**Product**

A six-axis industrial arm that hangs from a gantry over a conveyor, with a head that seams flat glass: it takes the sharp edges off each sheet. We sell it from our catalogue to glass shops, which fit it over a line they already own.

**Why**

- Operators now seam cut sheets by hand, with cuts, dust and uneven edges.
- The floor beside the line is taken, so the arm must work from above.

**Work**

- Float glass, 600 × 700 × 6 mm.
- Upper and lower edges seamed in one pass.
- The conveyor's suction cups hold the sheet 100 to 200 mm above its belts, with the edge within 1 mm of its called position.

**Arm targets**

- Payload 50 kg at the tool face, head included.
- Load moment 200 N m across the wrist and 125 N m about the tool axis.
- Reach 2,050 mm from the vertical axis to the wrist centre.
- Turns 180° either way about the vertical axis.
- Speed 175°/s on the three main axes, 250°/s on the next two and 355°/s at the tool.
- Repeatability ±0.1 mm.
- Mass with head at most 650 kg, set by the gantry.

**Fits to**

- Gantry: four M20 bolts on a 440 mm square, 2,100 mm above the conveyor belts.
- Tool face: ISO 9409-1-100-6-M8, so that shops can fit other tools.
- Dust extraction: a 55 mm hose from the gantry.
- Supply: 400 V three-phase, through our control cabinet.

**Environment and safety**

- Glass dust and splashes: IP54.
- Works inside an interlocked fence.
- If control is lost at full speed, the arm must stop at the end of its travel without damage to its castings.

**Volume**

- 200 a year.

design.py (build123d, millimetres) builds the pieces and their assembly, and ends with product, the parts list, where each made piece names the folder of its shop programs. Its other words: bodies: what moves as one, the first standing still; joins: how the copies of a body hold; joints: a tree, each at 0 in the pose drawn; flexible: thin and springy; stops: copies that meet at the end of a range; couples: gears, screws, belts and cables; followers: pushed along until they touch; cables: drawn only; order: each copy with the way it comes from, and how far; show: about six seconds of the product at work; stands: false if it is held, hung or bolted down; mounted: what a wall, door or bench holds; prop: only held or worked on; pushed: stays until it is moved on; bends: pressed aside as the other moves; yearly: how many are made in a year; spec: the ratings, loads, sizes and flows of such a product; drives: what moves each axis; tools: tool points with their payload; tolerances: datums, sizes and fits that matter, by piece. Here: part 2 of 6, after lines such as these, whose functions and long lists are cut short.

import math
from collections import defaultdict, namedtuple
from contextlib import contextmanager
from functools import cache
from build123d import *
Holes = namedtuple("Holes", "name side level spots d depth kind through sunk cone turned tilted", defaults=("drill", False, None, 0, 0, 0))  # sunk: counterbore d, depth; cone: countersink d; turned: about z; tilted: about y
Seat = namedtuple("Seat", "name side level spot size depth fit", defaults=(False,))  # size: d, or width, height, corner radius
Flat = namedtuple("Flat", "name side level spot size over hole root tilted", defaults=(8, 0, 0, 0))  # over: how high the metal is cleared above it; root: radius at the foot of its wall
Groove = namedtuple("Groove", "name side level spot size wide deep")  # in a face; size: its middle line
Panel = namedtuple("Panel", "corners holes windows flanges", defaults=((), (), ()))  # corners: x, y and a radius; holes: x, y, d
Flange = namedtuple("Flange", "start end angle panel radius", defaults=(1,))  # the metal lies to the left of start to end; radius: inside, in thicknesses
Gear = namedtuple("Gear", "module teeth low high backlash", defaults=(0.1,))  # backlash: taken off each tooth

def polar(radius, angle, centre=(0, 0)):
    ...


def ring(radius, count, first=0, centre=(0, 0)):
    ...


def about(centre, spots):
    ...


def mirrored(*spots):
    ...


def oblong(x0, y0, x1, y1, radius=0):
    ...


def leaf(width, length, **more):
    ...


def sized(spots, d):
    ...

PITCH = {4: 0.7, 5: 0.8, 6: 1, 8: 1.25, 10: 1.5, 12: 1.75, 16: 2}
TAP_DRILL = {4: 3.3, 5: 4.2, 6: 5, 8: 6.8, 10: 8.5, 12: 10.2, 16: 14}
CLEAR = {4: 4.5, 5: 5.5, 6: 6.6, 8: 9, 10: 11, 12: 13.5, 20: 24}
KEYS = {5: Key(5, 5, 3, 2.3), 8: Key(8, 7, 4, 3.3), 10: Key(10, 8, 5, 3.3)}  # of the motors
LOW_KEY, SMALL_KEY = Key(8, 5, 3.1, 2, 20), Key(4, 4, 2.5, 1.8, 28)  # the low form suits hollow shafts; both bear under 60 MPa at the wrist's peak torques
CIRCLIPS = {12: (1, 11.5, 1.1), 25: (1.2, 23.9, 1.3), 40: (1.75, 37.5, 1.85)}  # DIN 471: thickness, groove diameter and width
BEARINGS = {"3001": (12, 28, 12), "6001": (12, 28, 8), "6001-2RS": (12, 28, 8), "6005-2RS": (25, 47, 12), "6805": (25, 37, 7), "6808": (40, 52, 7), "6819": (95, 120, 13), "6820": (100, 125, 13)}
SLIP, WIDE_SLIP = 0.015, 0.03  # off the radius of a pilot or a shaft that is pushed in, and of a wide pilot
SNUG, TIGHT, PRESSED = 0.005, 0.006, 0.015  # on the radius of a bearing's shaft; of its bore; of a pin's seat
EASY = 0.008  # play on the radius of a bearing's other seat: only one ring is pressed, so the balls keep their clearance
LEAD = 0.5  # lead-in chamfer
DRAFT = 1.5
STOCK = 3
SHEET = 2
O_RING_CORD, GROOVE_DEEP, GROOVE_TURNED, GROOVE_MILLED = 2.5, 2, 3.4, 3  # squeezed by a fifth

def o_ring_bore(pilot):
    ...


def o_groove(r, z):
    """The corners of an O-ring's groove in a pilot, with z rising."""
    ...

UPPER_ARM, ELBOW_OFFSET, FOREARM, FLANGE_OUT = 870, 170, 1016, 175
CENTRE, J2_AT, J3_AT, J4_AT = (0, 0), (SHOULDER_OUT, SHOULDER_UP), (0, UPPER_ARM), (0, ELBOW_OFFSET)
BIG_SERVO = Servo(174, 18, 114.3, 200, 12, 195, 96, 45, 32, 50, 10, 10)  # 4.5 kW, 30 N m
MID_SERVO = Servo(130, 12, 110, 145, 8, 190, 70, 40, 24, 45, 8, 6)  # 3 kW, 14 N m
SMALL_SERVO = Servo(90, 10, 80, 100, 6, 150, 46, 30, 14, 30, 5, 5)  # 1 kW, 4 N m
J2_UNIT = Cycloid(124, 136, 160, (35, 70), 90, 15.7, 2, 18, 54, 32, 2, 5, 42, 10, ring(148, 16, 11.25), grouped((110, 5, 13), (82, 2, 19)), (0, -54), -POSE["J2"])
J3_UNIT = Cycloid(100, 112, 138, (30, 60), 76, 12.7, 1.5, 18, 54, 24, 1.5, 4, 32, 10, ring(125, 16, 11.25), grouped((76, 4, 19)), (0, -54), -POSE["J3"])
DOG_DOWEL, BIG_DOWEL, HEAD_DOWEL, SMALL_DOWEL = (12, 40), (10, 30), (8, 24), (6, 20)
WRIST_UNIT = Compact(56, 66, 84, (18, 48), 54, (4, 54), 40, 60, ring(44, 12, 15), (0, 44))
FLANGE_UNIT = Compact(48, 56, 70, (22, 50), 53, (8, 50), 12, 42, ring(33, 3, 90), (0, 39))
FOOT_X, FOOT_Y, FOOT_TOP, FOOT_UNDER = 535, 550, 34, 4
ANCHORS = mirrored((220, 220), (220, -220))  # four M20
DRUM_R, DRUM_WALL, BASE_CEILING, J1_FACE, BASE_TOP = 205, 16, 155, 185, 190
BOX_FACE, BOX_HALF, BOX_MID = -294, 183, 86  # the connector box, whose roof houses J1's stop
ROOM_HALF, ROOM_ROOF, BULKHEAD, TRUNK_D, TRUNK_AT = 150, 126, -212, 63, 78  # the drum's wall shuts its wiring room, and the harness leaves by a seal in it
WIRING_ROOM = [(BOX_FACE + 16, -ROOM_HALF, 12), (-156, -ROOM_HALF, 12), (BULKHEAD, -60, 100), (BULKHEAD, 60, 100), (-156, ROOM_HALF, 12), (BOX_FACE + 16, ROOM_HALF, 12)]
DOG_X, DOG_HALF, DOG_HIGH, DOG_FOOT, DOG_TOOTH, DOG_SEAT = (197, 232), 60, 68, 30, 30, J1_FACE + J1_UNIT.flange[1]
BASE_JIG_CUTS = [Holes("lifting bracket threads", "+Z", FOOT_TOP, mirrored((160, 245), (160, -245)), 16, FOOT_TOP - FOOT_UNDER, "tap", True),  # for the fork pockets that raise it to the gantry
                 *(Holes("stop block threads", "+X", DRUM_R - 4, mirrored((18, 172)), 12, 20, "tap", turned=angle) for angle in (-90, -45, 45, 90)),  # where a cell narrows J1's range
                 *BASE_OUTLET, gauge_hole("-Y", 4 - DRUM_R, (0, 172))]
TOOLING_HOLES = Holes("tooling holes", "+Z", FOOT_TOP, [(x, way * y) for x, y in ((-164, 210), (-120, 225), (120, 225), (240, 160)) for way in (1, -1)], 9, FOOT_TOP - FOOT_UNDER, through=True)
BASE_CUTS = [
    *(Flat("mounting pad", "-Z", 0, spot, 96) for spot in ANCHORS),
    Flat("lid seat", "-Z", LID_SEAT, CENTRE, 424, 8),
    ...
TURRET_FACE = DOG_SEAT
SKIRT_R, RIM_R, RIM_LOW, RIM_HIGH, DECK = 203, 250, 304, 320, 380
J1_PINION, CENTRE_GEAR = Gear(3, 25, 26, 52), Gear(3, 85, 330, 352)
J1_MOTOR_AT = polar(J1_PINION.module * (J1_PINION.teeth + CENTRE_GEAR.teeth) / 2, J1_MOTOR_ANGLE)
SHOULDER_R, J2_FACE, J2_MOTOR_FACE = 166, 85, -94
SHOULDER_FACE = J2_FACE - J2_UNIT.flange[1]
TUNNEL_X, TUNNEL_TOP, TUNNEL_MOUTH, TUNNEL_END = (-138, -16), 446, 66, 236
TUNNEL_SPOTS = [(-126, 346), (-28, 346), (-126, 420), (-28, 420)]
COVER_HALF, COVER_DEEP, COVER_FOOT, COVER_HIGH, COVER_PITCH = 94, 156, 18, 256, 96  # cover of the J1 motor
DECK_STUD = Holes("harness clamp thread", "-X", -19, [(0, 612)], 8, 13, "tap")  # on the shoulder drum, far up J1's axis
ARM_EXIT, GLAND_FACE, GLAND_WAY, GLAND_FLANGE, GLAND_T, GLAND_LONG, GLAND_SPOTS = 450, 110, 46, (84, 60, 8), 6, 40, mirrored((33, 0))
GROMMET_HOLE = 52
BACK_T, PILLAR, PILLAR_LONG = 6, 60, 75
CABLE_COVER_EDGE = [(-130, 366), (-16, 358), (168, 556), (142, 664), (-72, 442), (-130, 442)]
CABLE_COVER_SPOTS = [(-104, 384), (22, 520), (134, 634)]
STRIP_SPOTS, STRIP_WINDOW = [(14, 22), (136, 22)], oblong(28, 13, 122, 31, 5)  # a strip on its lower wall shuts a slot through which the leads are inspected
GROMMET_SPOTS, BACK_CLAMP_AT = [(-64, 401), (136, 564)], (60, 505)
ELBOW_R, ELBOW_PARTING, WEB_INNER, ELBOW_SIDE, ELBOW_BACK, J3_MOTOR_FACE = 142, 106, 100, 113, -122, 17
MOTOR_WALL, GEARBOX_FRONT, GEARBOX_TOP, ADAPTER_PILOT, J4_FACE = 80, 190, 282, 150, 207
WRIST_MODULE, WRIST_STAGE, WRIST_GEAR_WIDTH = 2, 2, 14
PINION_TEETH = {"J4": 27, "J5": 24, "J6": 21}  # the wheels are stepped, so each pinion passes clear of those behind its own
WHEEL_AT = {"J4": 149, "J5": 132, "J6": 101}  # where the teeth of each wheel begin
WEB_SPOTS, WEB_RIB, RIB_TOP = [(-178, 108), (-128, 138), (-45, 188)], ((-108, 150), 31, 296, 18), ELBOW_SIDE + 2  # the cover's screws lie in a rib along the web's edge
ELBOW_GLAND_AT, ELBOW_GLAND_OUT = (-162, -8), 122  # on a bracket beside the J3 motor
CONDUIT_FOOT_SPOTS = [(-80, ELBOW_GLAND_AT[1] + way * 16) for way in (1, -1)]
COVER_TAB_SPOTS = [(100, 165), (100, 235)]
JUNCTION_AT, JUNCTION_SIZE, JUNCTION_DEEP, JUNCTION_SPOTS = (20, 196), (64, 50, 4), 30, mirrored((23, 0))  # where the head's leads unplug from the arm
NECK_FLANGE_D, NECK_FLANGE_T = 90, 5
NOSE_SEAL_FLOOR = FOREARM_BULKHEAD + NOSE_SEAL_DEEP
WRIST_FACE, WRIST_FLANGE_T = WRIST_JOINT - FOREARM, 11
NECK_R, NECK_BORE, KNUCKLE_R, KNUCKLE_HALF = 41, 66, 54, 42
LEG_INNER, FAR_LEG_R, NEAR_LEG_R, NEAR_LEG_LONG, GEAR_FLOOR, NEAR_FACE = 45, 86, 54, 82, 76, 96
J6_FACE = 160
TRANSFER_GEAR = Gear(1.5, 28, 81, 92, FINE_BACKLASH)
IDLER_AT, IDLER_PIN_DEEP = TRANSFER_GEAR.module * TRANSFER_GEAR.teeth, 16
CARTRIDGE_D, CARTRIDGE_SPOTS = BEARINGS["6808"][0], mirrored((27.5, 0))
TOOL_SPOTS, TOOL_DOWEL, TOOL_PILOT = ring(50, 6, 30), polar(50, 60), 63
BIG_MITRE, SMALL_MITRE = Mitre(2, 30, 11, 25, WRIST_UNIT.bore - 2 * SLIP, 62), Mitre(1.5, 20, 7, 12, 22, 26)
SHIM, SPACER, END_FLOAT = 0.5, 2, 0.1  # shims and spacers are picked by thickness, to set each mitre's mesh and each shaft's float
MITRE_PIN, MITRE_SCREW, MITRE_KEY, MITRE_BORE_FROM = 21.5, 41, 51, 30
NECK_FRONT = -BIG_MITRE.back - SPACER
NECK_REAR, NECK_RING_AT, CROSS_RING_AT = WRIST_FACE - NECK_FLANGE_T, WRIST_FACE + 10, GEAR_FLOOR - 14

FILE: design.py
NEEDLE_D, NEEDLE_LONG, NEEDLE_DEEP = 16, 10, (95, 105)  # in the rear and in the front end
# The J5 tube is located in the neck cartridge; its rear bearing slides in the J4 tube as the alloy forearm warms.
J5_TUBE, J5_TUBE_D, J5_TUBE_WALL, J5_END_BORE = (WHEEL_AT["J5"] - 4, FOREARM - MITRE_BORE_FROM), 28, 4.5, 15
J5_HUB_END = WHEEL_AT["J5"] + 28
J5_BEARING, J5_CLIP, J5_KEYS = J5_HUB_END + SPACER, WHEEL_AT["J5"] - CIRCLIPS[25][2], (J5_HUB_END - 11, FOREARM - MITRE_KEY)
J5_SHOULDERS = (J5_BEARING + BEARINGS["6805"][2], FOREARM + NECK_REAR)
J5_HUB_SEAT, J5_RING_SEAT = BIG_MITRE.bore / 2 - SLIP, BIG_MITRE.bore / 2 + SNUG
# A lip seal behind that bearing keeps the gearbox's grease out of the forearm; the J4 tube's shoulder is set on its crank in sealant.
TUBE_SEAL_AT, TUBE_SEAL_WIDE, SEAL_GRIP = J5_SHOULDERS[0] + 2, 6, 0.2
TUBE_SEAL_FLOOR = TUBE_SEAL_AT + TUBE_SEAL_WIDE
J5_SPIGOT_D, J5_SPIGOT_LONG, J5_SPIGOT_GRIP, J5_COLLAR = 20, 30, 0.044, 12
J5_JOINTS, J5_SPIGOT = (J5_TUBE[0] + NEEDLE_DEEP[0] + 5 + J5_COLLAR, J5_SHOULDERS[1] - J5_COLLAR), (J5_SPIGOT_D + J5_SPIGOT_GRIP) / 2
J5_TUBE_PROFILE = [(J5_TUBE_D / 2 - J5_TUBE_WALL, J5_JOINTS[0]), *((J5_TUBE_D / 2, z) for z in J5_JOINTS), (J5_TUBE_D / 2 - J5_TUBE_WALL, J5_JOINTS[1])]
J5_REAR_END, J5_FRONT_END = ([(J5_END_BORE / 2, end), (J5_HUB_SEAT, end, LEAD), (J5_HUB_SEAT, ring), (J5_RING_SEAT, ring), (J5_RING_SEAT, shoulder), (J5_TUBE_D / 2, shoulder, *lead_in), (J5_TUBE_D / 2, joint),
                              (J5_SPIGOT, joint), (J5_SPIGOT, joint + inward * J5_SPIGOT_LONG, LEAD), (J5_END_BORE / 2, joint + inward * J5_SPIGOT_LONG)]
                             for end, ring, shoulder, lead_in, joint, inward in zip(J5_TUBE, (J5_BEARING - 1, FOREARM + NECK_FRONT + 1), J5_SHOULDERS, ([LEAD], []), J5_JOINTS, (1, -1)))
J6_SHAFT, J6_HUB_END = (WHEEL_AT["J6"], FOREARM - 12), J5_TUBE[0] - 2 * SPACER - END_FLOAT
J6_SHAFT_PROFILE = [(0, J6_SHAFT[0]), (6, J6_SHAFT[0], LEAD), (6, J6_SHAFT[1], LEAD), (0, J6_SHAFT[1])]
J6_PINS = (WHEEL_AT["J6"] + WRIST_GEAR_WIDTH + 4.5, FOREARM - MITRE_PIN)
NECK_SEAT, CROSS_SEAT, SMALL_SEAT = BEARINGS["6005-2RS"][1] / 2 + EASY, BEARINGS["6001"][1] / 2 + EASY, BEARINGS["6001"][1] / 2 - TIGHT
NECK_CARTRIDGE = [(NECK_SEAT, NECK_REAR, LEAD), (NECK_FLANGE_D / 2 - SLIP, NECK_REAR, LEAD), (NECK_FLANGE_D / 2 - SLIP, WRIST_FACE), (NECK_BORE / 2 - SLIP, WRIST_FACE),
                  *o_groove(NECK_BORE / 2 - SLIP, NECK_RING_AT), (NECK_BORE / 2 - SLIP, WRIST_FACE + 38, 1),
                  (28, WRIST_FACE + 38), (28, NECK_FRONT, 1), (NECK_SEAT, NECK_FRONT, LEAD), (NECK_SEAT, NECK_FRONT - 12), (20, NECK_FRONT - 12), (20, NECK_REAR + 12), (NECK_SEAT, NECK_REAR + 12)]
CROSS_LOW, CROSS_HIGH, CARTRIDGE_R = 34, 80, CARTRIDGE_D / 2 - EASY
CROSS_CARTRIDGE = [(CROSS_SEAT, CROSS_LOW, LEAD), (CARTRIDGE_R, CROSS_LOW, LEAD), *o_groove(CARTRIDGE_R, CROSS_RING_AT), (CARTRIDGE_R, GEAR_FLOOR + SHIM), (31.5, GEAR_FLOOR + SHIM),
                   (31.5, CROSS_HIGH, LEAD), (CROSS_SEAT, CROSS_HIGH, LEAD), (CROSS_SEAT, CROSS_HIGH - 8), (12, CROSS_HIGH - 8), (12, CROSS_LOW + 8), (CROSS_SEAT, CROSS_LOW + 8)]
CROSS_CARTRIDGE_CUTS = [Holes("screws", "+Z", CROSS_HIGH, CARTRIDGE_SPOTS, CLEAR[4], 4, through=True)]
# The second inner ring of each pair is pressed home on a sleeve, ground to the length between the cartridge's shoulders, so that no force passes the balls.
NECK_SLEEVE, CROSS_SLEEVE = ([(r, z, 0.3) for r, z, _ in oblong(*sides)] for sides in ((12.55, NECK_REAR + 12, 15, NECK_FRONT - 12), (6.05, CROSS_LOW + 8, 8, CROSS_HIGH - 8)))
IDLER_CLIP = TRANSFER_GEAR.low + BEARINGS["3001"][2]
IDLER_PIN = [(0, GEAR_FLOOR - IDLER_PIN_DEEP), (6 + PRESSED, GEAR_FLOOR - IDLER_PIN_DEEP, LEAD), (6 + PRESSED, GEAR_FLOOR), (8, GEAR_FLOOR), (8, TRANSFER_GEAR.low), (6, TRANSFER_GEAR.low), (6, IDLER_CLIP + 2.5, LEAD), (0, IDLER_CLIP + 2.5)]
CRANK_SEAT = WRIST_UNIT.bore / 2 - SLIP
J4_KEY, J4_CLIP = J4_FACE + 30, J4_FACE + WRIST_UNIT.crank[1]
J4_NOSE, NOSE_CONE_LONG, NOSE_CONE_DROP = NOSE_SEAL_FLOOR + 2, 4, 1.6  # the cone opens the lip of the forearm's seal
J5_INPUT_KEY, J5_INPUT_CLIP = 79, KNUCKLE_HALF + WRIST_UNIT.crank[1]
J6_INPUT_KEY, J6_INPUT_CLIP = 46, J6_FACE - FLANGE_UNIT.crank[0] - 2 * IDLER_AT
J5_INPUT = [(0, MITRE_BORE_FROM), (J5_HUB_SEAT, MITRE_BORE_FROM, LEAD), (J5_HUB_SEAT, BIG_MITRE.back), (CRANK_SEAT, BIG_MITRE.back, LEAD), (CRANK_SEAT, J5_INPUT_CLIP + 6, LEAD), (0, J5_INPUT_CLIP + 6)]
J6_INPUT = [(0, 12), (6 - SLIP, 12, LEAD), (6 - SLIP, 72, LEAD), (0, 72)]

SHOULDER, PINION_SEAT = 9, 39  # from a motor's face to its shaft's shoulder, and to the end screw's head in a wrist pinion
BORE_SPARE, SLOT_RELIEF = 2, 5  # a blind bore goes on beyond the shaft's end, and has an undercut at its floor, where the slotting tool and its chips run out
INPUT_GEARS = {"J2": (BIG_SERVO, Gear(J2_UNIT.module, J2_UNIT.sun, 74, 88), 25), "J3": (MID_SERVO, Gear(J3_UNIT.module, J3_UNIT.sun, 67, 81), 20),  # motor, teeth, hub radius
               **{axis: (SMALL_SERVO, Gear(WRIST_MODULE, PINION_TEETH[axis], x - MOTOR_WALL - 1, max(x - MOTOR_WALL + WRIST_GEAR_WIDTH + 1, PINION_SEAT)), 14) for axis, x in WHEEL_AT.items()}}
WHEELS = {axis: Gear(WRIST_MODULE, WRIST_STAGE * PINION_TEETH[axis], x, x + WRIST_GEAR_WIDTH) for axis, x in WHEEL_AT.items()}


def tip(gear):
    return gear.module * (gear.teeth + 2) / 2


def input_gear_blank(axis):
    """A hub bored for the motor's shaft, a neck for the cutter to run out, the teeth, and a hole for the end screw."""
    motor, gear, hub = INPUT_GEARS[axis]
    floor, neck, hole = motor.reach + BORE_SPARE, math.floor(tip(gear) - 2.25 * gear.module - 0.2), CLEAR[motor.end_screw] / 2
    waist = [(hub, floor + 5, 4), (neck, floor + 5), (neck, gear.low)] if neck < hub else [(hub, gear.low)]
    mouth = [(5, gear.high), (5, PINION_SEAT), (hole, PINION_SEAT)] if axis in ("J4", "J5") else [(hole, gear.high)]
    return [(motor.shaft / 2, SHOULDER, LEAD), (hub, SHOULDER, LEAD), *waist, (tip(gear), gear.low), (tip(gear), gear.high, LEAD), *mouth, (hole, floor), (motor.shaft / 2, floor)]


def input_relief(axis):
    """The undercut behind the keyway: the bore's radius, its own, from, to."""
    motor = INPUT_GEARS[axis][0]
    return motor.shaft / 2, motor.shaft / 2 + KEYS[motor.key].in_hub + 1.2, motor.reach + BORE_SPARE - SLOT_RELIEF, motor.reach + BORE_SPARE


def wheel_rim(axis):
    return [(tip(WHEELS[axis]), WHEELS[axis].low, LEAD), (tip(WHEELS[axis]), WHEELS[axis].high, LEAD)]


J1_PINION_BLANK = [(16, SHOULDER, LEAD), (27, SHOULDER, LEAD), (27, J1_PINION.low), (tip(J1_PINION), J1_PINION.low), (tip(J1_PINION), J1_PINION.high, 1), (16, J1_PINION.high, LEAD)]
FLOATING_SEAT = BEARINGS["6805"][1] / 2 + EASY
J4_WHEEL_BLANK = [(20, WHEELS["J4"].low, LEAD), *wheel_rim("J4"), (25, WHEELS["J4"].high), (25, J4_FACE + WRIST_UNIT.crank[0], LEAD), (CRANK_SEAT, J4_FACE + WRIST_UNIT.crank[0]),
                  (CRANK_SEAT, J4_NOSE - NOSE_CONE_LONG), (CRANK_SEAT - NOSE_CONE_DROP, J4_NOSE), (15, J4_NOSE, LEAD),
                  (15, TUBE_SEAL_FLOOR), (FLOATING_SEAT, TUBE_SEAL_FLOOR), (FLOATING_SEAT, J5_BEARING - 1, LEAD), (20, J5_BEARING - 1)]
J5_WHEEL_BLANK = [(12.5, WHEELS["J5"].low, LEAD), *wheel_rim("J5"), (18, WHEELS["J5"].high), (18, J5_HUB_END, LEAD), (12.5, J5_HUB_END, LEAD)]
J6_WHEEL_BLANK = [(6, WHEELS["J6"].low, LEAD), *wheel_rim("J6"), (11, WHEELS["J6"].high), (11, J6_HUB_END, LEAD), (6, J6_HUB_END, LEAD)]
# A cross shaft and its transfer gear are one piece.
CROSS_SHAFT = [(0, 12), (6 - EASY, 12, LEAD), (6 - EASY, CROSS_LOW - 1), (6 + SNUG, CROSS_LOW - 1), (6 + SNUG, CROSS_HIGH), (8, CROSS_HIGH), (8, TRANSFER_GEAR.low),
               (tip(TRANSFER_GEAR), TRANSFER_GEAR.low, LEAD), (tip(TRANSFER_GEAR), TRANSFER_GEAR.high, LEAD), (0, TRANSFER_GEAR.high)]
IDLER_BLANK = [(SMALL_SEAT, TRANSFER_GEAR.low, LEAD), (tip(TRANSFER_GEAR), TRANSFER_GEAR.low, LEAD), (tip(TRANSFER_GEAR), TRANSFER_GEAR.high, LEAD), (18, TRANSFER_GEAR.high),
               (18, IDLER_CLIP + 2, LEAD), (12, IDLER_CLIP + 2), (12, IDLER_CLIP), (SMALL_SEAT, IDLER_CLIP)]
# Keyways in hubs: bore, key, from, to.
J1_KEYWAY, J5_KEYWAY = (BIG_SERVO.shaft, KEYS[BIG_SERVO.key], SHOULDER, J1_PINION.high), (BIG_MITRE.bore, LOW_KEY, WHEELS["J5"].low, J5_HUB_END)


def input_keyway(axis):
    motor = INPUT_GEARS[axis][0]
    return motor.shaft, KEYS[motor.key], SHOULDER, motor.reach - 1


def key_seat(key, d, z):
    """A closed keyway on the +x side of a shaft."""
    return Seat("keyway", "+X", d / 2 + LEAD, (0, z), (key.width, key.length, key.width / 2 - 0.01), key.in_shaft + LEAD)


def pin_holes(d, *places):
    return Holes("cross pin", "+X", d / 2, [(0, z) for z in places], 4, d, through=True)


J4_WHEEL_CUTS = [key_seat(LOW_KEY, WRIST_UNIT.bore, J4_KEY)]
J6_WHEEL_CUTS = [pin_holes(22, J6_PINS[0])]
J5_TUBE_CUTS = [Holes("spigot seat", side, z, [CENTRE], J5_SPIGOT_D, J5_SPIGOT_LONG + BORE_SPARE, "ream", cone=J5_SPIGOT_D + 2 * LEAD) for side, z in zip(("-Z", "+Z"), J5_JOINTS)]
J5_REAR_CUTS, J5_FRONT_CUTS = ([Holes("needle bearing seat", side, z, [CENTRE], NEEDLE_D - 2 * TIGHT, deep, "ream", cone=NEEDLE_D + 2 * LEAD), key_seat(LOW_KEY, BIG_MITRE.bore, keyed)]
                               for side, z, deep, keyed in zip(("-Z", "+Z"), J5_TUBE, NEEDLE_DEEP, J5_KEYS))
J6_SHAFT_CUTS = [pin_holes(12, *J6_PINS)]
CROSS_SHAFT_CUTS = [pin_holes(12, MITRE_PIN)]
J5_INPUT_CUTS = [key_seat(LOW_KEY, BIG_MITRE.bore, MITRE_KEY), key_seat(LOW_KEY, WRIST_UNIT.bore, J5_INPUT_KEY)]
J6_INPUT_CUTS = [pin_holes(12, MITRE_PIN), key_seat(SMALL_KEY, FLANGE_UNIT.bore, J6_INPUT_KEY)]

# ---------------------------------------------------------------- seaming head: origin on the tool face, z up, y along the glass edge
FRAME_T, ADAPTER_T = 15, 22
PULLEY_R, PULLEY_WIDE, BELT_WIDE, BELT_T, BELT_CENTRES = 40, 44, 40, 1, 450  # 12 m/s at 2800 rpm
BELT_MID = 3 + PULLEY_WIDE / 2
CROWN = [(PULLEY_R - 0.5, 3, LEAD), (PULLEY_R, 17), (PULLEY_R, PULLEY_WIDE - 11), (PULLEY_R - 0.5, PULLEY_WIDE + 3, LEAD)]  # keeps the belt in the middle
BELT_MOTOR_AT = {"front": (-205, -130), "rear": (310, -280)}
BELT_ANGLE = {"front": -54, "rear": -143}
IDLER_PULLEY_AT = {belt: polar(BELT_CENTRES, BELT_ANGLE[belt], at) for belt, at in BELT_MOTOR_AT.items()}
B14_SPOTS, B14_PILOT, B14_SHAFT, B14_REACH = ring(42.5, 4, 45), 70, 14, 30  # IEC 71 B14: the shaft's shoulder lies in the flange's face
# The frame's face is screwed and dowelled to a flat on the adapter's boss
BOSS_R, BOSS_END, FRAME_TOP, FRAME_SCREWS, FRAME_DOWELS = 40, -80, -ADAPTER_T - 0.5, mirrored((20, -35), (20, -69)), mirrored((28, -52))
# A sprung arm presses a roller into each belt's return run with 80 N, which keeps 150 N in the belt; x runs from the motor to the idler.
# A new belt holds the arm midway between its stops: it takes up 14 more, and gives 11 for a short belt or a change
ROLLER_AT, ROLLER_R, TENSION_ARM, TENSION_ANGLE, TENSION_SWING, TENSIONER_D, TENSIONER_HIGH = (170, 80), 20, 80, 158, 20, 35, 48
TENSION_PIVOT, TENSION_LUG = polar(-TENSION_ARM, TENSION_ANGLE, ROLLER_AT), 15  # the lug's half angle
BELT_LINE = {belt: Pos(*at) * Rot(0, 0, BELT_ANGLE[belt]) for belt, at in BELT_MOTOR_AT.items()}
TENSIONER_AT = {belt: tuple((line * Pos(*TENSION_PIVOT)).position)[:2] for belt, line in BELT_LINE.items()}
AXLE_POCKET, AXLE_FOOT, AXLE_SPIGOT, JACK_SPOTS, JACK_LONG = 6, 4, 16, ring(14, 3), 12  # three screws under each axle's foot tilt it to track the belt
HOOD_SPOTS = [(-200, -36), (-83, -405), (190, -165)]
GUARD_SPOTS, GUARD_PILLAR = [(14, -528), (160, -356)], 65
SENSOR_BOX, SENSOR_SPOTS = (136, -444, 198, -383), [(146, -392), (188, -392)]
NOZZLE_AT, NOZZLE_LEAN, NOZZLE_MOUTH, HEAD_CLAMP_AT = (96, -295), 12, -60, (105, -44)
# A cup on either face of the frame shuts in the place where its belt cuts; air comes in at 8 m/s by the slits for the belt and the glass
GLASS_SLIT, CUP_DEEP, CUP_WALL, CUP_FOOT, CUP_PORT = (-60, -478, 0, -460), 64, 2.5, 6, 45
CUP_MOUTH = polar(NOZZLE_MOUTH - 0.3, 90 - NOZZLE_LEAN, NOZZLE_AT)
CUP_EDGE = [(x, y, 5) for x, y in ((-55, -490), (10, -508), (10, -471), (92, -409), polar(30, -NOZZLE_LEAN, CUP_MOUTH), polar(-66, -NOZZLE_LEAN, CUP_MOUTH), (-55, -440))]
CUP_SPOTS, DUST_WAY = {"front": [(6, -374), (90, -388)], "rear": [(-22, -412), (84, -364)]}, (36, -406, 48)
CUP_SLEEVE = (6.4, 9, 12, 1)  # bore, shank, flange and its thickness: a steel sleeve in each foot takes the screw's preload
SKIRT_SPOTS = [(-108, -394), (-24, -408)]


def slot(centre, angle, length, width):
    reach = math.hypot(length, width) / 2
    corner = math.degrees(math.atan2(width, length))
    return [(*polar(reach, angle + a, centre), width / 2 - 0.25) for a in (-corner, corner, 180 - corner, 180 + corner)]


HEAD_FRAME = Panel(
    [(-212, FRAME_TOP, 10), (-308, -114, 20), *oblong(*GLASS_SLIT, 5)[::-1], (-100, -556, 15), (-72, -594, 15), (-28, -590, 20), (10, -546, 20), (96, -538, 20), (174, -484, 20),
     (222, -356, 30), (370, -350, 40), (442, -177, 20), (378, -114, 20), (150, -106, 20), (118, FRAME_TOP, 10)],
    [DUST_WAY], [[(x, y, 15) for x, y in window] for window in ([(-120, -130), (-120, -250), (-76, -310), (-40, -250), (20, -235), (105, -165), (70, -130)], [(120, -322), (220, -300), (230, -200), (120, -232)])])
FRAME_FACES = {"front": ("+Z", FRAME_T), "rear": ("-Z", 0)}
HEAD_FRAME_CUTS = [
    *(Seat("motor pilot", "+Z", FRAME_T, at, B14_PILOT, FRAME_T + 0.5, True) for at in BELT_MOTOR_AT.values()),
    Holes("front motor screws", "+Z", FRAME_T, about(BELT_MOTOR_AT["front"], B14_SPOTS), CLEAR[6], FRAME_T, through=True, sunk=(11, 6.5)),
    Holes("pillar threads", "+Z", FRAME_T, HOOD_SPOTS + GUARD_SPOTS + SENSOR_SPOTS, 6, FRAME_T, "tap", True),
    Holes("cup threads", "+Z", FRAME_T, CUP_SPOTS["front"] + CUP_SPOTS["rear"], 6, FRAME_T, "tap", True),
    Holes("clamp threads", "+Z", FRAME_T, [NOZZLE_AT, HEAD_CLAMP_AT], 8, FRAME_T, "tap", True),
    Holes("rear motor screws", "-Z", 0, about(BELT_MOTOR_AT["rear"], B14_SPOTS), CLEAR[6], FRAME_T, through=True, sunk=(11, 6.5)),
    Holes("adapter and tensioner screws", "+Z", FRAME_T, [*FRAME_SCREWS, *TENSIONER_AT.values()], CLEAR[8], FRAME_T, through=True),
    Holes("dowel holes", "+Z", FRAME_T, FRAME_DOWELS, HEAD_DOWEL[0] + 2 * SLIP, FRAME_T, "ream", True),
    Holes("tracking threads", "+Z", FRAME_T, [spot for at in IDLER_PULLEY_AT.values() for spot in about(at, JACK_SPOTS)], 5, FRAME_T, "tap", True),
    *(Seat("axle pocket", *FRAME_FACES[belt], at, 40, AXLE_POCKET) for belt, at in IDLER_PULLEY_AT.items()),
    *(Holes("axle screw", *FRAME_FACES[belt], [at], CLEAR[8], FRAME_T, through=True, sunk=(AXLE_SPIGOT, AXLE_POCKET + 4)) for belt, at in IDLER_PULLEY_AT.items()),
]
HEAD_ADAPTER = [(0, BOSS_END), (BOSS_R, BOSS_END, 1), (BOSS_R, -ADAPTER_T), (62.5, -ADAPTER_T, 1), (62.5, 0, 1), (TOOL_PILOT / 2 - SLIP, 0), (TOOL_PILOT / 2 - SLIP, 5, 1), (0, 5)]
HEAD_ADAPTER_CUTS = [Holes("tool screws", "+Z", 0, TOOL_SPOTS, CLEAR[8], ADAPTER_T, through=True), Holes("dowel hole", "+Z", 0, [(TOOL_DOWEL[0], -TOOL_DOWEL[1])], 8, 9, "ream"),
                     Seat("flat for the frame", "-Z", BOSS_END, (0, FRAME_T / 2 - 27), (110, 54, 11), -BOSS_END - ADAPTER_T)]
HEAD_ADAPTER_JIG_CUTS = [Holes("frame screws", "-Y", FRAME_T / 2, FRAME_SCREWS, 8, 17, "tap"), Holes("frame dowel holes", "-Y", FRAME_T / 2, FRAME_DOWELS, HEAD_DOWEL[0], 12, "ream")]
HOOD_EDGE = [(-208, -8), (-322, -111), (-105, -419), (-6, -424), (-4, -358), (72, -332), (224, -200), (213, -152), (124, -86), (72, -8)]
HOOD_WINDOWS = [[(x, y, 8) for x, y in window] for window in (
    [(-182, -58), (-281, -140), (-208, -226)], [(-156, -76), (-183, -243), (-81, -162)], [(-72, -197), (-174, -281), (-104, -368)], [(-51, -214), (-78, -386), (22, -302)],
    [(-26, -185), (71, -320), (212, -185)], [(-110, -54), (-50, -137), (-2, -137), (-62, -54)], [(-15, -54), (45, -137), (93, -137), (33, -54)])]
HOOD_DEEP, HOOD_T, HOOD_BEND, PANEL_T = 260, 3, 1.5, 3
WINDOW_PANEL = Panel([(-176, -44, 5), (-296, -138, 5), (-112, -384, 5), (-66, -394, 5), (-8, -346, 5), (72, -328, 5), (218, -196, 5), (212, -178, 3), (150, -178, 5), (50, -44, 5)])
DUST_SKIRT = Panel([(-150, -456, 12), (0, -456, 8), (0, -425, 8), (-26, -425), (-12, -404, 5), (-26, -395, 5), (-44, -425), (-77, -425), (-110, -378, 5), (-123, -388, 5), (-97, -425), (-150, -425, 12)], sized(SKIRT_SPOTS, 5.8))
SKIRT_T = 8
PULLEY_HUB = B14_REACH + 1  # longer than the IEC 71 shaft's seat, so that the end washer clamps it on the shoulder
PULLEY_BORE = Holes("bore", "+Z", PULLEY_HUB - FRAME_T, [CENTRE], B14_SHAFT, PULLEY_HUB, "ream", True)
PULLEY_KEYWAY = PULLEY_BORE.d, KEYS[5], PULLEY_BORE.level - PULLEY_BORE.depth, PULLEY_BORE.level
DRIVE_PULLEY = [(PULLEY_BORE.d / 2, -FRAME_T, 0.3), (13, -FRAME_T, LEAD), (13, 3), *CROWN, (30, 3 + PULLEY_WIDE, 1), (30, PULLEY_BORE.level),
                (PULLEY_BORE.d / 2, PULLEY_BORE.level, LEAD)]
PULLEY_GRIP, PULLEY_BAND = 0.02, 0.007  # the tight end of N7: the outer rings turn under the belt's pull, and the alloy must still grip them when it is warm
PULLEY_SEAT = (BEARINGS["6001-2RS"][1] - PULLEY_GRIP) / 2
IDLER_PULLEY = [(PULLEY_SEAT, 3, LEAD), *CROWN, (PULLEY_SEAT, 3 + PULLEY_WIDE, LEAD), (PULLEY_SEAT, PULLEY_WIDE - 5), (12, PULLEY_WIDE - 5), (12, 11), (PULLEY_SEAT, 11)]
AXLE_END = -AXLE_POCKET - 3
IDLER_AXLE = [(0, AXLE_END), (AXLE_SPIGOT / 2 - 0.1, AXLE_END, LEAD), (AXLE_SPIGOT / 2 - 0.1, -AXLE_FOOT), (19, -AXLE_FOOT, LEAD), (19, 2, LEAD), (8, 2), (8, 3), (6, 3), (6, PULLEY_WIDE + 7, LEAD), (0, PULLEY_WIDE + 7)]
IDLER_AXLE_CUTS = [Holes("clamp screw", "-Z", AXLE_END, [CENTRE], 8, 12, "tap")]

# ---------------------------------------------------------------- the sheet in work, in the head's frame
GLASS_WIDE, GLASS_Y, GLASS_T = 600, (-450, 250), 6
BELT_PRESSED, BELT_CONTACT = 2, 378  # the edge bends each belt's free run so far aside, so far from its motor: 5 N at a tension of 150 N


def between_belts():
    """The x of the edge and the z of the underside at which the upper arris presses the front belt and the lower one the rear belt."""
    (a, b), (c, d) = (polar(1, BELT_ANGLE[belt] - 90) for belt in ("front", "rear"))
    (x0, z0), (x1, z1), run = *BELT_MOTOR_AT.values(), PULLEY_R + BELT_T - BELT_PRESSED
    upper, lower = run + a * x0 + b * (z0 - GLASS_T), run + c * x1 + d * z1
    return (upper * d - b * lower) / (a * d - b * c), (a * lower - c * upper) / (a * d - b * c)


GLASS_EDGE, GLASS_LEVEL = between_belts()
GLASS_X = GLASS_EDGE - GLASS_WIDE, GLASS_EDGE

# ---------------------------------------------------------------- hose and cables
HOSE_D, CONDUIT_D, HARNESS_D, CORD_D = 55, 42, 40, 20
HOSE_STAND, HARNESS_STAND, CORD_STAND, CLAMP_WIDE = 38, 30, 17, 22
STUD, CLAMP_STUD = 8, 10  # of a pillar and of a clamp
NOZZLE_END, CUFF_D, CUFF_LONG = 50, 61, 50
DUST_NOZZLE = [(24.5, NOZZLE_MOUTH, LEAD), (HOSE_D / 2, NOZZLE_MOUTH, 1), (HOSE_D / 2, NOZZLE_END, 1), (24.5, NOZZLE_END, LEAD)]
BRACKET_SPOTS = [(-101, 757), (-68, 751)]
BRACKET_T, BRACKET_BEND = 5, 2
# Each lead's diameter, and its place in the bundles that it runs in
LEADS = {(axis, kind): d for axis, power in (("J1", 15), ("J2", 15), ("J3", 9), ("J4", 8), ("J5", 8), ("J6", 8), ("head", 9)) for kind, d in (("power", power), ("encoder", 6))}
DECK_BUNDLE = dict(zip(LEADS, [(-8.5, -2), (-11, 10), (8.5, -2), (11, 10)]))
ARM_BUNDLE = dict(zip(list(LEADS)[len(DECK_BUNDLE):], [CENTRE, *ring(13, 9, 130)]))
TRUNK_BUNDLE = dict(zip(LEADS, [(-8.5, -16), (-20, -10), (8.5, -16), (20, -10), *about((0, 9), ARM_BUNDLE.values())]))
EARTH_D, EARTH_IN_TRUNK = 5, (-25, 3)
HEAD_BUNDLE = {("head", "power"): (3.5, 0), ("head", "encoder"): (-5, 0)}


# ---------------------------------------------------------------- folded covers
def wall(start, end, length, angle=-90, radius=1, **more):
    return Flange(start, end, angle, leaf(math.dist(start, end), length, **more), radius)


def relieved(start, end):
    """An edge, short of its corners by a sheet's thickness."""
    along = math.degrees(math.atan2(end[1] - start[1], end[0] - start[0]))
    return polar(SHEET, along, start), polar(-SHEET, along, end)


def j1_motor_cover():
    """A back, a roof and two sides with feet; y is the height over the motor's face."""
    low, top, deep = 2 * SHEET, COVER_HIGH - 2 * SHEET, COVER_DEEP
    holes = [(COVER_HALF + way * COVER_PITCH / 2, COVER_FOOT / 2 + 1, CLEAR[6]) for way in (1, -1)]
    left = wall((-COVER_HALF, top), (-COVER_HALF, low), deep, 90, flanges=[wall((0, deep), (0, 10), COVER_FOOT, holes=[(x - 10, y, d) for x, y, d in holes])])
    right = wall((COVER_HALF, low), (COVER_HALF, top), deep, 90, flanges=[wall((top - low, 10), (top - low, deep), COVER_FOOT, holes=[(deep - x, y, d) for x, y, d in holes])])
    return Panel(oblong(-COVER_HALF, low, COVER_HALF, top), flanges=[left, right, wall((COVER_HALF, top), (-COVER_HALF, top), deep, 90)])


WRIST_COVER_TOP, WRIST_COVER_REAR, WRIST_COVER_FRONT, WRIST_COVER_LOW = 283, -190, 69, 92
CLINCH_HOLE = 8.7


def wrist_motor_cover():
    near, far, drop = WEB_INNER - 2 * SHEET, ELBOW_BACK + SHEET, WRIST_COVER_TOP - 2 * SHEET - WRIST_COVER_LOW
    holes = [(x - WRIST_COVER_REAR, WRIST_COVER_TOP - 2 * SHEET - z, CLINCH_HOLE) for x, z in WEB_SPOTS]
    a, b, c, d = [p[:2] for p in oblong(WRIST_COVER_REAR, far, WRIST_COVER_FRONT, near)]
    cheek = Panel([(0, 0), (math.dist(c, d), 0), (math.dist(c, d), 10), (math.dist(c, d) - 6, 16), (math.dist(c, d) - 6, 130), (150, 130), (62, drop), (0, drop)], holes)  # clears the J3 drum
    back = Panel([*oblong(0, 0, math.dist(a, b), drop - 20), (0, 128), (-43, 128, 8), (-43, 30, 8), (0, 30)],
                 [(WRIST_COVER_FRONT - x, WRIST_COVER_TOP - 2 * SHEET - z, d) for x, z, d in sized(COVER_TAB_SPOTS, CLEAR[6]) + sized(about(JUNCTION_AT, JUNCTION_SPOTS), CLINCH_HOLE)])
    return Panel([a, b, c, d], flanges=[Flange(a, b, -90, back), Flange(c, d, -90, cheek), wall(d, a, drop)])


def cable_cover():
    edge, deep = CABLE_COVER_EDGE, PILLAR - SHEET - 1
    short = [a + 0.6 * (b - a) for a, b in zip(edge[2], edge[3])]  # the end wall leaves the punch room at the sharp corner
    lower = wall(*relieved(edge[3], edge[4]), deep, 90, holes=sized(STRIP_SPOTS, CLINCH_HOLE), windows=[STRIP_WINDOW])
    return Panel(edge, sized(CABLE_COVER_SPOTS, CLEAR[6]), flanges=[*(wall(*relieved(edge[k - 1], short if k == 3 else edge[k]), deep, 90) for k in range(4)), lower])


def head_hood():
    a, b, c = HOOD_EDGE[:3]
    long = math.dist(b, c) - 2 * SHEET
    cheek = Flange(*relieved(b, c), -90, Panel([(0, 0), (long, 0), (long, HOOD_DEEP), (0, 150)]), HOOD_BEND)
    return Panel(HOOD_EDGE, sized(HOOD_SPOTS, CLEAR[6]) + sized(SKIRT_SPOTS, CLEAR[5]), HOOD_WINDOWS + [slot((-284, -112), 60, 40, 9)],
                 [wall(*relieved(HOOD_EDGE[-1], a), 14, radius=HOOD_BEND), wall(*relieved(a, b), HOOD_DEEP, radius=HOOD_BEND), cheek])

def belt_guard():
    """It lifts off over the sensor, which keeps its setting when a belt is changed."""
    edge = [(2, -546), (104, -548), (162, -476), (214, -456), (218, -340), (118, -332), (114, -372), (2, -372)]
    window = oblong(*(side + gap for side, gap in zip(SENSOR_BOX, (-1, -1, 3, 1))), 9)
    return Panel(edge, sized(GUARD_SPOTS, CLEAR[6]), [window], [wall(*relieved(edge[k], edge[k + 1]), GUARD_PILLAR - 4) for k in (0, 1, 3)])


def conduit_bracket():
    """A foot on the J3 motor's face, an upright, and a shelf for the gland"""
    (x, y), edge, half, bend = ELBOW_GLAND_AT, -93, 30, (1 + BRACKET_BEND) * BRACKET_T
    upright, out = ELBOW_GLAND_OUT - 2 * bend, edge - 2 * bend + BRACKET_T - x
    shelf = Panel([(0, 0), (2 * half, 0), (2 * half, 2 * out, 8), (0, 2 * out, 8)], [(half, out, GLAND_WAY)])
    return Panel(oblong(edge, y - half, -MID_SERVO.square / 2 - 3, y + half), sized(CONDUIT_FOOT_SPOTS, CLEAR[6]),
                 flanges=[wall((edge, y + half), (edge, y - half), upright, 90, BRACKET_BEND, flanges=[Flange((2 * half, upright), (0, upright), -90, shelf, BRACKET_BEND)])])


J1_MOTOR_COVER, WRIST_MOTOR_COVER, CABLE_COVER, HEAD_HOOD, BELT_GUARD, CONDUIT_BRACKET = j1_motor_cover(), wrist_motor_cover(), cable_cover(), head_hood(), belt_guard(), conduit_bracket()
GLAND_THREADS = Holes("gland screws", "+Z", ELBOW_GLAND_OUT, about(ELBOW_GLAND_AT, GLAND_SPOTS), 6, BRACKET_T, "tap", True)
BACK_PLATE = Panel([(-136, 336, 5), (-22, 336, 5), (174, 556, 5), (146, 670, 5), (-80, 436), (-136, 436)], sized(TUNNEL_SPOTS, CLEAR[6]) + sized(GROMMET_SPOTS, GROMMET_HOLE),
                   [], [wall((-86, 436), (-130, 436), PILLAR - 1.5 * BACK_T - 1, radius=1.5)])
BRACKET_EDGE, BRACKET_MID = -116, 755
BRACKET_DROP = 16  # keeps the hose clamp outside the sweep of the elbow's buffer lug
HOSE_BRACKET = Panel([(BRACKET_EDGE, 741), (-58, 741, 4), (-58, 762, 4), (-90, 769), (BRACKET_EDGE, 769)], sized(BRACKET_SPOTS, CLEAR[6]),
                     flanges=[wall((BRACKET_EDGE, 769), (BRACKET_EDGE, 741), BRACKET_DROP + 14, 90, BRACKET_BEND)])
BRACKET_STUD = Holes("hose clamp thread", "-X", BRACKET_EDGE - (1 + BRACKET_BEND) * BRACKET_T, [(BRACKET_MID, (1 + BRACKET_BEND) * BRACKET_T + BRACKET_DROP)], 8, BRACKET_T, "tap", True)


# ================================================================ features
def site(side, level, spot=CENTRE):
    """A place on a face, with its z out of the metal."""
    k = "XYZ".index(side[1])
    origin, normal = list(spot), [0, 0, 0]
    origin.insert(k, level)
    normal[k] = 1 if side[0] == "+" else -1
    return Location(Plane(origin, x_dir=(0, 1, 0) if k == 0 else (1, 0, 0), z_dir=normal))


def mouth_of(holes, spot=None):
    return Rot(0, holes.tilted, holes.turned) * site(holes.side, holes.level, spot or holes.spots[0])


def across_y(level):
    """The plane at that y, drawn in x and z; it looks toward -y."""
    return Plane.XZ.offset(-level)


def outline(corners, plane=Plane.XY):
    """A sketch through corners (x, y) or (x, y, radius)."""
    with BuildSketch() as sketch:
        with BuildLine():
            Polyline([c[:2] for c in corners], close=True)
        make_face()
        for x, y, *radius in corners:
            if radius and radius[0]:
                fillet(sketch.vertices().sort_by_distance((x, y, 0))[0], radius[0])
    face = sketch.face()
    return plane * (face if face.normal_at().Z > 0 else -face)


def patch(size):
    """A sketch of a circle, or of an oblong with round corners."""
    with BuildSketch() as sketch:
        RectangleRounded(*size) if isinstance(size, tuple) else Circle(size / 2)
    return sketch.face()


def chamfered(profile):
    """The corners of a turned profile (r, z) or (r, z, chamfer), with the chamfers cut."""
    points = []
    for k, (r, z, *size) in enumerate(profile):
        for other in (profile[k - 1], profile[(k + 1) % len(profile)]) if size else ():
            share = size[0] / math.dist((r, z), other[:2])
            points.append((r + (other[0] - r) * share, z + (other[1] - z) * share))
        if not size:
            points.append((r, z))
    return points


def turn(profile, mode=Mode.ADD):
    revolve(outline(chamfered(profile), Plane.XZ), Axis.Z, mode=mode)


def rod(d, low, high, spots=(CENTRE,), mode=Mode.ADD):
    extrude([Pos(x, y, low) * patch(d) for x, y in spots], high - low, dir=(0, 0, 1), mode=mode)


def bore(d, low, high, spots=(CENTRE,)):
    rod(d, low, high, spots, Mode.SUBTRACT)


def sleeve(inner, outer, low, high, mode=Mode.ADD):
    turn([(inner, low), (outer, low), (outer, high), (inner, high)], mode)


def pilot_groove(pilot, z):
    sleeve(o_ring_bore(pilot) / 2, pilot / 2 + 1, z - GROOVE_TURNED / 2, z + GROOVE_TURNED / 2, Mode.SUBTRACT)


def face_groove(d, low, spot=CENTRE, cord=O_RING_CORD, deep=GROOVE_DEEP, wide=GROOVE_TURNED):
    """The groove for an O-ring of the bore d."""
    r = (d + cord) / 2
    add(spun(oblong(r - wide / 2, low, r + wide / 2, low + deep), Pos(*spot)), mode=Mode.SUBTRACT)


def hexagon(flats, low, high, mode=Mode.ADD):
    extrude(outline(ring(flats / math.sqrt(3), 6), Plane.XY.offset(low)), high - low, mode=mode)


def drill_depth(holes):
    """How deep the drill's full diameter goes."""
    return holes.depth + (0.5 if holes.through else {"drill": 0, "ream": 0.5, "tap": 2 * PITCH.get(holes.d, 0)}[holes.kind])


def hole_profile(holes):
    r, deep = holes.d / 2, drill_depth(holes)
    core = r if holes.through else {"drill": r, "ream": r - 0.1, "tap": TAP_DRILL.get(holes.d, 0) / 2}[holes.kind]
    mouth = [(holes.sunk[0] / 2, 0), (holes.sunk[0] / 2, -holes.sunk[1]), (r, -holes.sunk[1])] if holes.sunk else [(holes.cone / 2, 0), (r, r - holes.cone / 2)] if holes.cone else [(r, 0)]
    step = [(r, -holes.depth), (core, -holes.depth)] if core < r else []
    return [(0, 0), *mouth, *step, (core, -deep), (0, -deep - (0 if holes.through else core / math.tan(math.radians(59))))]


def machine(cuts):
    """Cuts faces, seats and holes into the piece being built."""
    tools = []
    for cut in cuts:
        if isinstance(cut, Holes):
            tools += [spun(hole_profile(cut), mouth_of(cut, spot)) for spot in cut.spots]
        elif isinstance(cut, Groove):
            outer, inner = (patch((cut.size[0] + w, cut.size[1] + w, cut.size[2] + w / 2) if isinstance(cut.size, tuple) else cut.size + w) for w in (cut.wide, -cut.wide))
            tools.append(site(cut.side, cut.level, cut.spot) * Solid.extrude(Face(outer.outer_wire(), [inner.outer_wire()]), (0, 0, -cut.deep)))
        elif isinstance(cut, Flat):
            room = Solid.extrude(patch(cut.size), (0, 0, cut.over))
            tools.append(Rot(0, cut.tilted, 0) * site(cut.side, cut.level, cut.spot) * (room.fillet(cut.root, room.edges().group_by(Axis.Z)[0]) if cut.root else room))
        elif isinstance(cut, Seat) and cut.fit and isinstance(cut.size, tuple):
            wide, long, r = cut.size
            rims = [Pos(0, 0, -deep) * patch((wide + 2 * more, long + 2 * more, r + more)).outer_wire() for deep, more in ((0, LEAD), (LEAD, 0), (cut.depth, 0))]
            tools.append(site(cut.side, cut.level, cut.spot) * Solid.make_loft(rims, ruled=True))
        elif isinstance(cut, Seat) and cut.fit:
            r = cut.size / 2
            tools.append(spun([(0, 0), (r + LEAD, 0), (r, -LEAD), (r, -cut.depth), (0, -cut.depth)], site(cut.side, cut.level, cut.spot)))
        else:
            tools.append(site(cut.side, cut.level, cut.spot) * Solid.extrude(patch(cut.size), (0, 0, -cut.depth)))
    if tools:
        add(tools, mode=Mode.SUBTRACT)


def back_face(cut):
    add(spun(oblong(cut.hole / 2, 0, cut.size / 2, cut.over), site(cut.side, cut.level)), mode=Mode.SUBTRACT)


def drafted(sketch, *amounts, edge=0):
    """A sketch on a parting plane, drawn out with draft to one side or both, its far edges rounded."""
    normal = sketch.normal_at()
    with BuildPart() as part:
        for amount in amounts:
            add(Solid.extrude_taper(sketch if amount > 0 else -sketch, normal * amount, DRAFT))
            if edge:
                fillet(part.faces().sort_by(Axis((0, 0, 0), normal * amount))[-1].edges(), edge)
    return part.part


def spun(corners, place=Location()):
    """A round body through corners (r, z, radius) about the z of a place."""
    return place * Solid.revolve(outline(corners, Plane.XZ), 360, Axis.Z)


def blend(part, radius, body):
    """Joins a body to a casting, with a fillet where they meet."""
    add(body)
    fillet(part.edges(Select.NEW), radius)


def give_draft(plane, low, high, reach=400):
    """Trims the piece to low and high along the plane's y, less the draft to both sides along its x, which is the pull."""
    fall = min(reach * math.tan(math.radians(DRAFT)), (high - low) / 2 - 1)
    reach = fall / math.tan(math.radians(DRAFT))
    corners = [(0, low), (reach, low + fall), (reach, high - fall), (0, high), (-reach, high - fall), (-reach, low + fall)]
    extrude(outline(corners, plane), 1200, both=True, mode=Mode.INTERSECT)


def tooth_flank(module, teeth, backlash):
    """Radius and half angle of an involute tooth of 20 degrees, from root to tip."""
    pitch = module * teeth / 2
    base = pitch * math.cos(math.radians(20))
    involute = lambda r: math.tan(math.acos(min(1, base / r))) - math.acos(min(1, base / r))
    start = max(base, pitch - module)
    radii = [pitch - 1.25 * module] + [start + (pitch + module - start) * k / 2 for k in range(3)]
    return [(r, math.degrees((math.pi * module / 2 - backlash) / 2 / pitch + involute(pitch) - involute(r))) for r in radii]


def gear_outline(module, teeth, backlash):
    flank, edges = tooth_flank(module, teeth, backlash), []
    for k in range(teeth):
        rise, fall = ([polar(r, 360 * k / teeth + way * half) for r, half in flank] for way in (-1, 1))
        edges += [Edge.make_line(*rise[:2]), Edge.make_three_point_arc(*rise[1:]), Edge.make_line(rise[3], fall[3]), Edge.make_three_point_arc(*fall[:0:-1]),
                  Edge.make_line(fall[1], fall[0]), Edge.make_line(fall[0], polar(flank[0][0], 360 * (k + 1) / teeth - flank[0][1]))]
    return Face(Wire(edges))


def cut_teeth(gear):
    gaps = Face(Wire.make_circle(tip(gear) + 2), [gear_outline(gear.module, gear.teeth, gear.backlash).outer_wire()])
    extrude(Pos(0, 0, gear.low) * gaps, gear.high - gear.low, dir=(0, 0, 1), mode=Mode.SUBTRACT)


def hub_keyway(d, key, low, high):
    extrude(outline(oblong(0, -key.width / 2, d / 2 + key.in_hub, key.width / 2), Plane.XY.offset(low)), high - low, mode=Mode.SUBTRACT)


def clip_groove(d, z):
    sleeve(CIRCLIPS[d][1] / 2, d, z, z + CIRCLIPS[d][2], Mode.SUBTRACT)


def panel_sketch(panel):
    openings = [Pos(x, y) * patch(d) for x, y, d in panel.holes] + [outline(window) for window in panel.windows]
    return Face(outline(panel.corners).outer_wire(), [opening.outer_wire() for opening in openings])


def flange_root(flange):
    """Where a bend begins: x along the bend, y out of the panel."""
    (x0, y0), (x1, y1) = flange.start, flange.end
    return Pos(x1, y1) * Rot(0, 0, math.degrees(math.atan2(y0 - y1, x0 - x1)))


def bend_centre(flange, thickness):
    return Pos(0, 0, thickness * (1 + flange.radius if flange.angle > 0 else -flange.radius))


def folded(flange, thickness):
    """Where a flange's own panel lies."""
    centre = bend_centre(flange, thickness)
    return flange_root(flange) * centre * Rot(flange.angle, 0, 0) * centre.inverse()


def fold(panel, thickness, place=Location()):
    """Adds a panel and its flanges."""
    extrude(place * panel_sketch(panel), thickness, dir=Plane(place).z_dir)
    for flange in panel.flanges:
        root = place * flange_root(flange)
        hinge = Plane(root * bend_centre(flange, thickness))
        edge = root * outline(oblong(0, 0, math.dist(flange.start, flange.end), thickness), Plane.XZ)
        revolve(edge, Axis(hinge.origin, hinge.x_dir * flange.angle), abs(flange.angle))
        fold(flange.panel, thickness, place * folded(flange, thickness))


def sheet_piece(panel, thickness=SHEET, cuts=()):
    with BuildPart() as part:
        fold(panel, thickness)
        machine(cuts)
    return part.part


def turned_piece(profile, cuts=(), gear=None, keyway=None, clip=None, relief=None):
    with BuildPart() as part:
        turn(profile)
        if gear:
            cut_teeth(gear)
        if relief:
            sleeve(*relief, Mode.SUBTRACT)
        if keyway:
            hub_keyway(*keyway)
        if clip:
            clip_groove(*clip)
        machine(cuts)
    return part.part


# ================================================================ castings: the form as cast, its cores with their prints, then the machining
def casting(form, cores, cuts, back_faces=()):
    with BuildPart() as part:
        add(form)
        add(cores, mode=Mode.SUBTRACT)
        machine(cuts)
        for cut in back_faces:
            back_face(cut)
    return part.part


@cache
def base_form():
    parting, x, y = Plane.XY.offset(FOOT_UNDER), FOOT_X / 2, FOOT_Y / 2
    side = [(x, -y, 40), (x, -140, 30), (x - 45, -90, 40), (x - 45, 90, 40), (x, 140, 30), (x, y, 40), (140, y, 30), (90, y - 35, 40)]
    with BuildSketch() as body:  # the drum and the connector box
        Circle(DRUM_R)
        add(outline(oblong(BOX_FACE - 6, -BOX_HALF, 0, BOX_HALF, 16)))
        fillet(body.vertices().filter_by_position(Axis.X, -DRUM_R, -DRUM_R / 4), 20)
    with BuildPart() as part:
        add(drafted(outline(side + [(-a, b, r) for a, b, r in side[::-1]] + [(-140, -y, 30), (-90, 35 - y, 40), (90, 35 - y, 40), (140, -y, 30)], parting), FOOT_TOP - FOOT_UNDER, edge=5))
        blend(part, 10, drafted(parting * body.face(), BASE_TOP + STOCK - FOOT_UNDER, edge=8))
        for spot in ANCHORS:
            add(spun([(0, -STOCK), (38, -STOCK), (46, FOOT_UNDER), (0, FOOT_UNDER)], Pos(*spot)))
    return part.part


@cache
def base_cores():
    inner, parting = DRUM_R - DRUM_WALL, Plane.XY.offset(FOOT_UNDER)
    with BuildPart() as core:
        add(spun([(0, -40), (inner - 3, -40), (inner, FOOT_UNDER), (inner - 5, BASE_CEILING - STOCK, 25), (42, BASE_CEILING - STOCK), (40, BASE_TOP + 30), (0, BASE_TOP + 30)]))
        add(drafted(outline(WIRING_ROOM, parting), ROOM_ROOF - FOOT_UNDER, edge=6))
        add(drafted(outline(oblong(BOX_FACE + 16, -ROOM_HALF, -100, ROOM_HALF, 12), parting), -40))
    return [core.part]


def make_base():
    return casting(base_form(), base_cores(), [TOOLING_HOLES, *BASE_CUTS, *BASE_JIG_CUTS])


ALONG_Y = Plane((0, 0, 0), x_dir=(0, 1, 0), z_dir=(1, 0, 0))  # pulled along y, trimmed in z


@cache
def turret_form():
    parting, (x, y) = across_y(0), J1_MOTOR_AT
    with BuildPart() as part:
        add(spun([(0, 250), (SKIRT_R, 250), (SKIRT_R, RIM_LOW - 12, 8), (RIM_R, RIM_LOW, 4), (RIM_R, RIM_HIGH, 5), (RIM_R - 40, RIM_HIGH + 10, 30), (150, DECK - 4, 30), (100, DECK + 12), (0, DECK + 12)]))
        add(drafted(outline(oblong(x - 100, 296, x + 100, DECK + 9, 16), parting), 128 - y, -TUNNEL_MOUTH + 10, edge=10))  # gear case under the J1 motor
        add(drafted(outline(oblong(170, 240, DOG_X[1] + 6, RIM_LOW + 8, 6), parting), DOG_HALF + 4, -DOG_HALF - 4, edge=4))  # pad of the stop dog
        give_draft(ALONG_Y, TURRET_FACE - 6, DECK + 7)
        blend(part, 8, drafted(outline([(70, 330), (232, 316, 10), (300, 520), (150, 560), (30, 500), (70, 420, 60)], parting), 40, -10, edge=8))  # pedestal
        blend(part, 4, spun([(0, -SHOULDER_FACE - STOCK), (SHOULDER_R - 0.5, -SHOULDER_FACE - STOCK), (SHOULDER_R, 0), (SHOULDER_R - 2, 44, 20), (136, STOCK - J2_MOTOR_FACE, 8), (0, STOCK - J2_MOTOR_FACE)], site("-Y", 0, J2_AT)))
        tunnel = oblong(TUNNEL_X[0] - 6, RIM_LOW, TUNNEL_X[1] + 6, TUNNEL_TOP + 6)  # its roof takes the arm's buffer at J2's rear end
        add(drafted(outline([(*corner[:2], radius) for corner, radius in zip(tunnel, (18, 18, 30, 9))], parting), -TUNNEL_END - STOCK))
        blend(part, 6, drafted(outline(oblong(-203, RIM_LOW + 4, -163, 368, 12), parting), -128, edge=6))  # lifting lug
        blend(part, 8, drafted(outline([(168, RIM_LOW + 4, 10), (220, RIM_LOW + 4, 10), (220, 324, 10), (188, 356, 10), (168, 356, 10)], parting), -142, edge=4))  # zero mark rib, with the buffer's seat on its flank
        add(spun([(0, 0), (11, 0), (15, -16), (0, -16)], mouth_of(DECK_STUD)))  # boss of the harness clamp
    return part.part
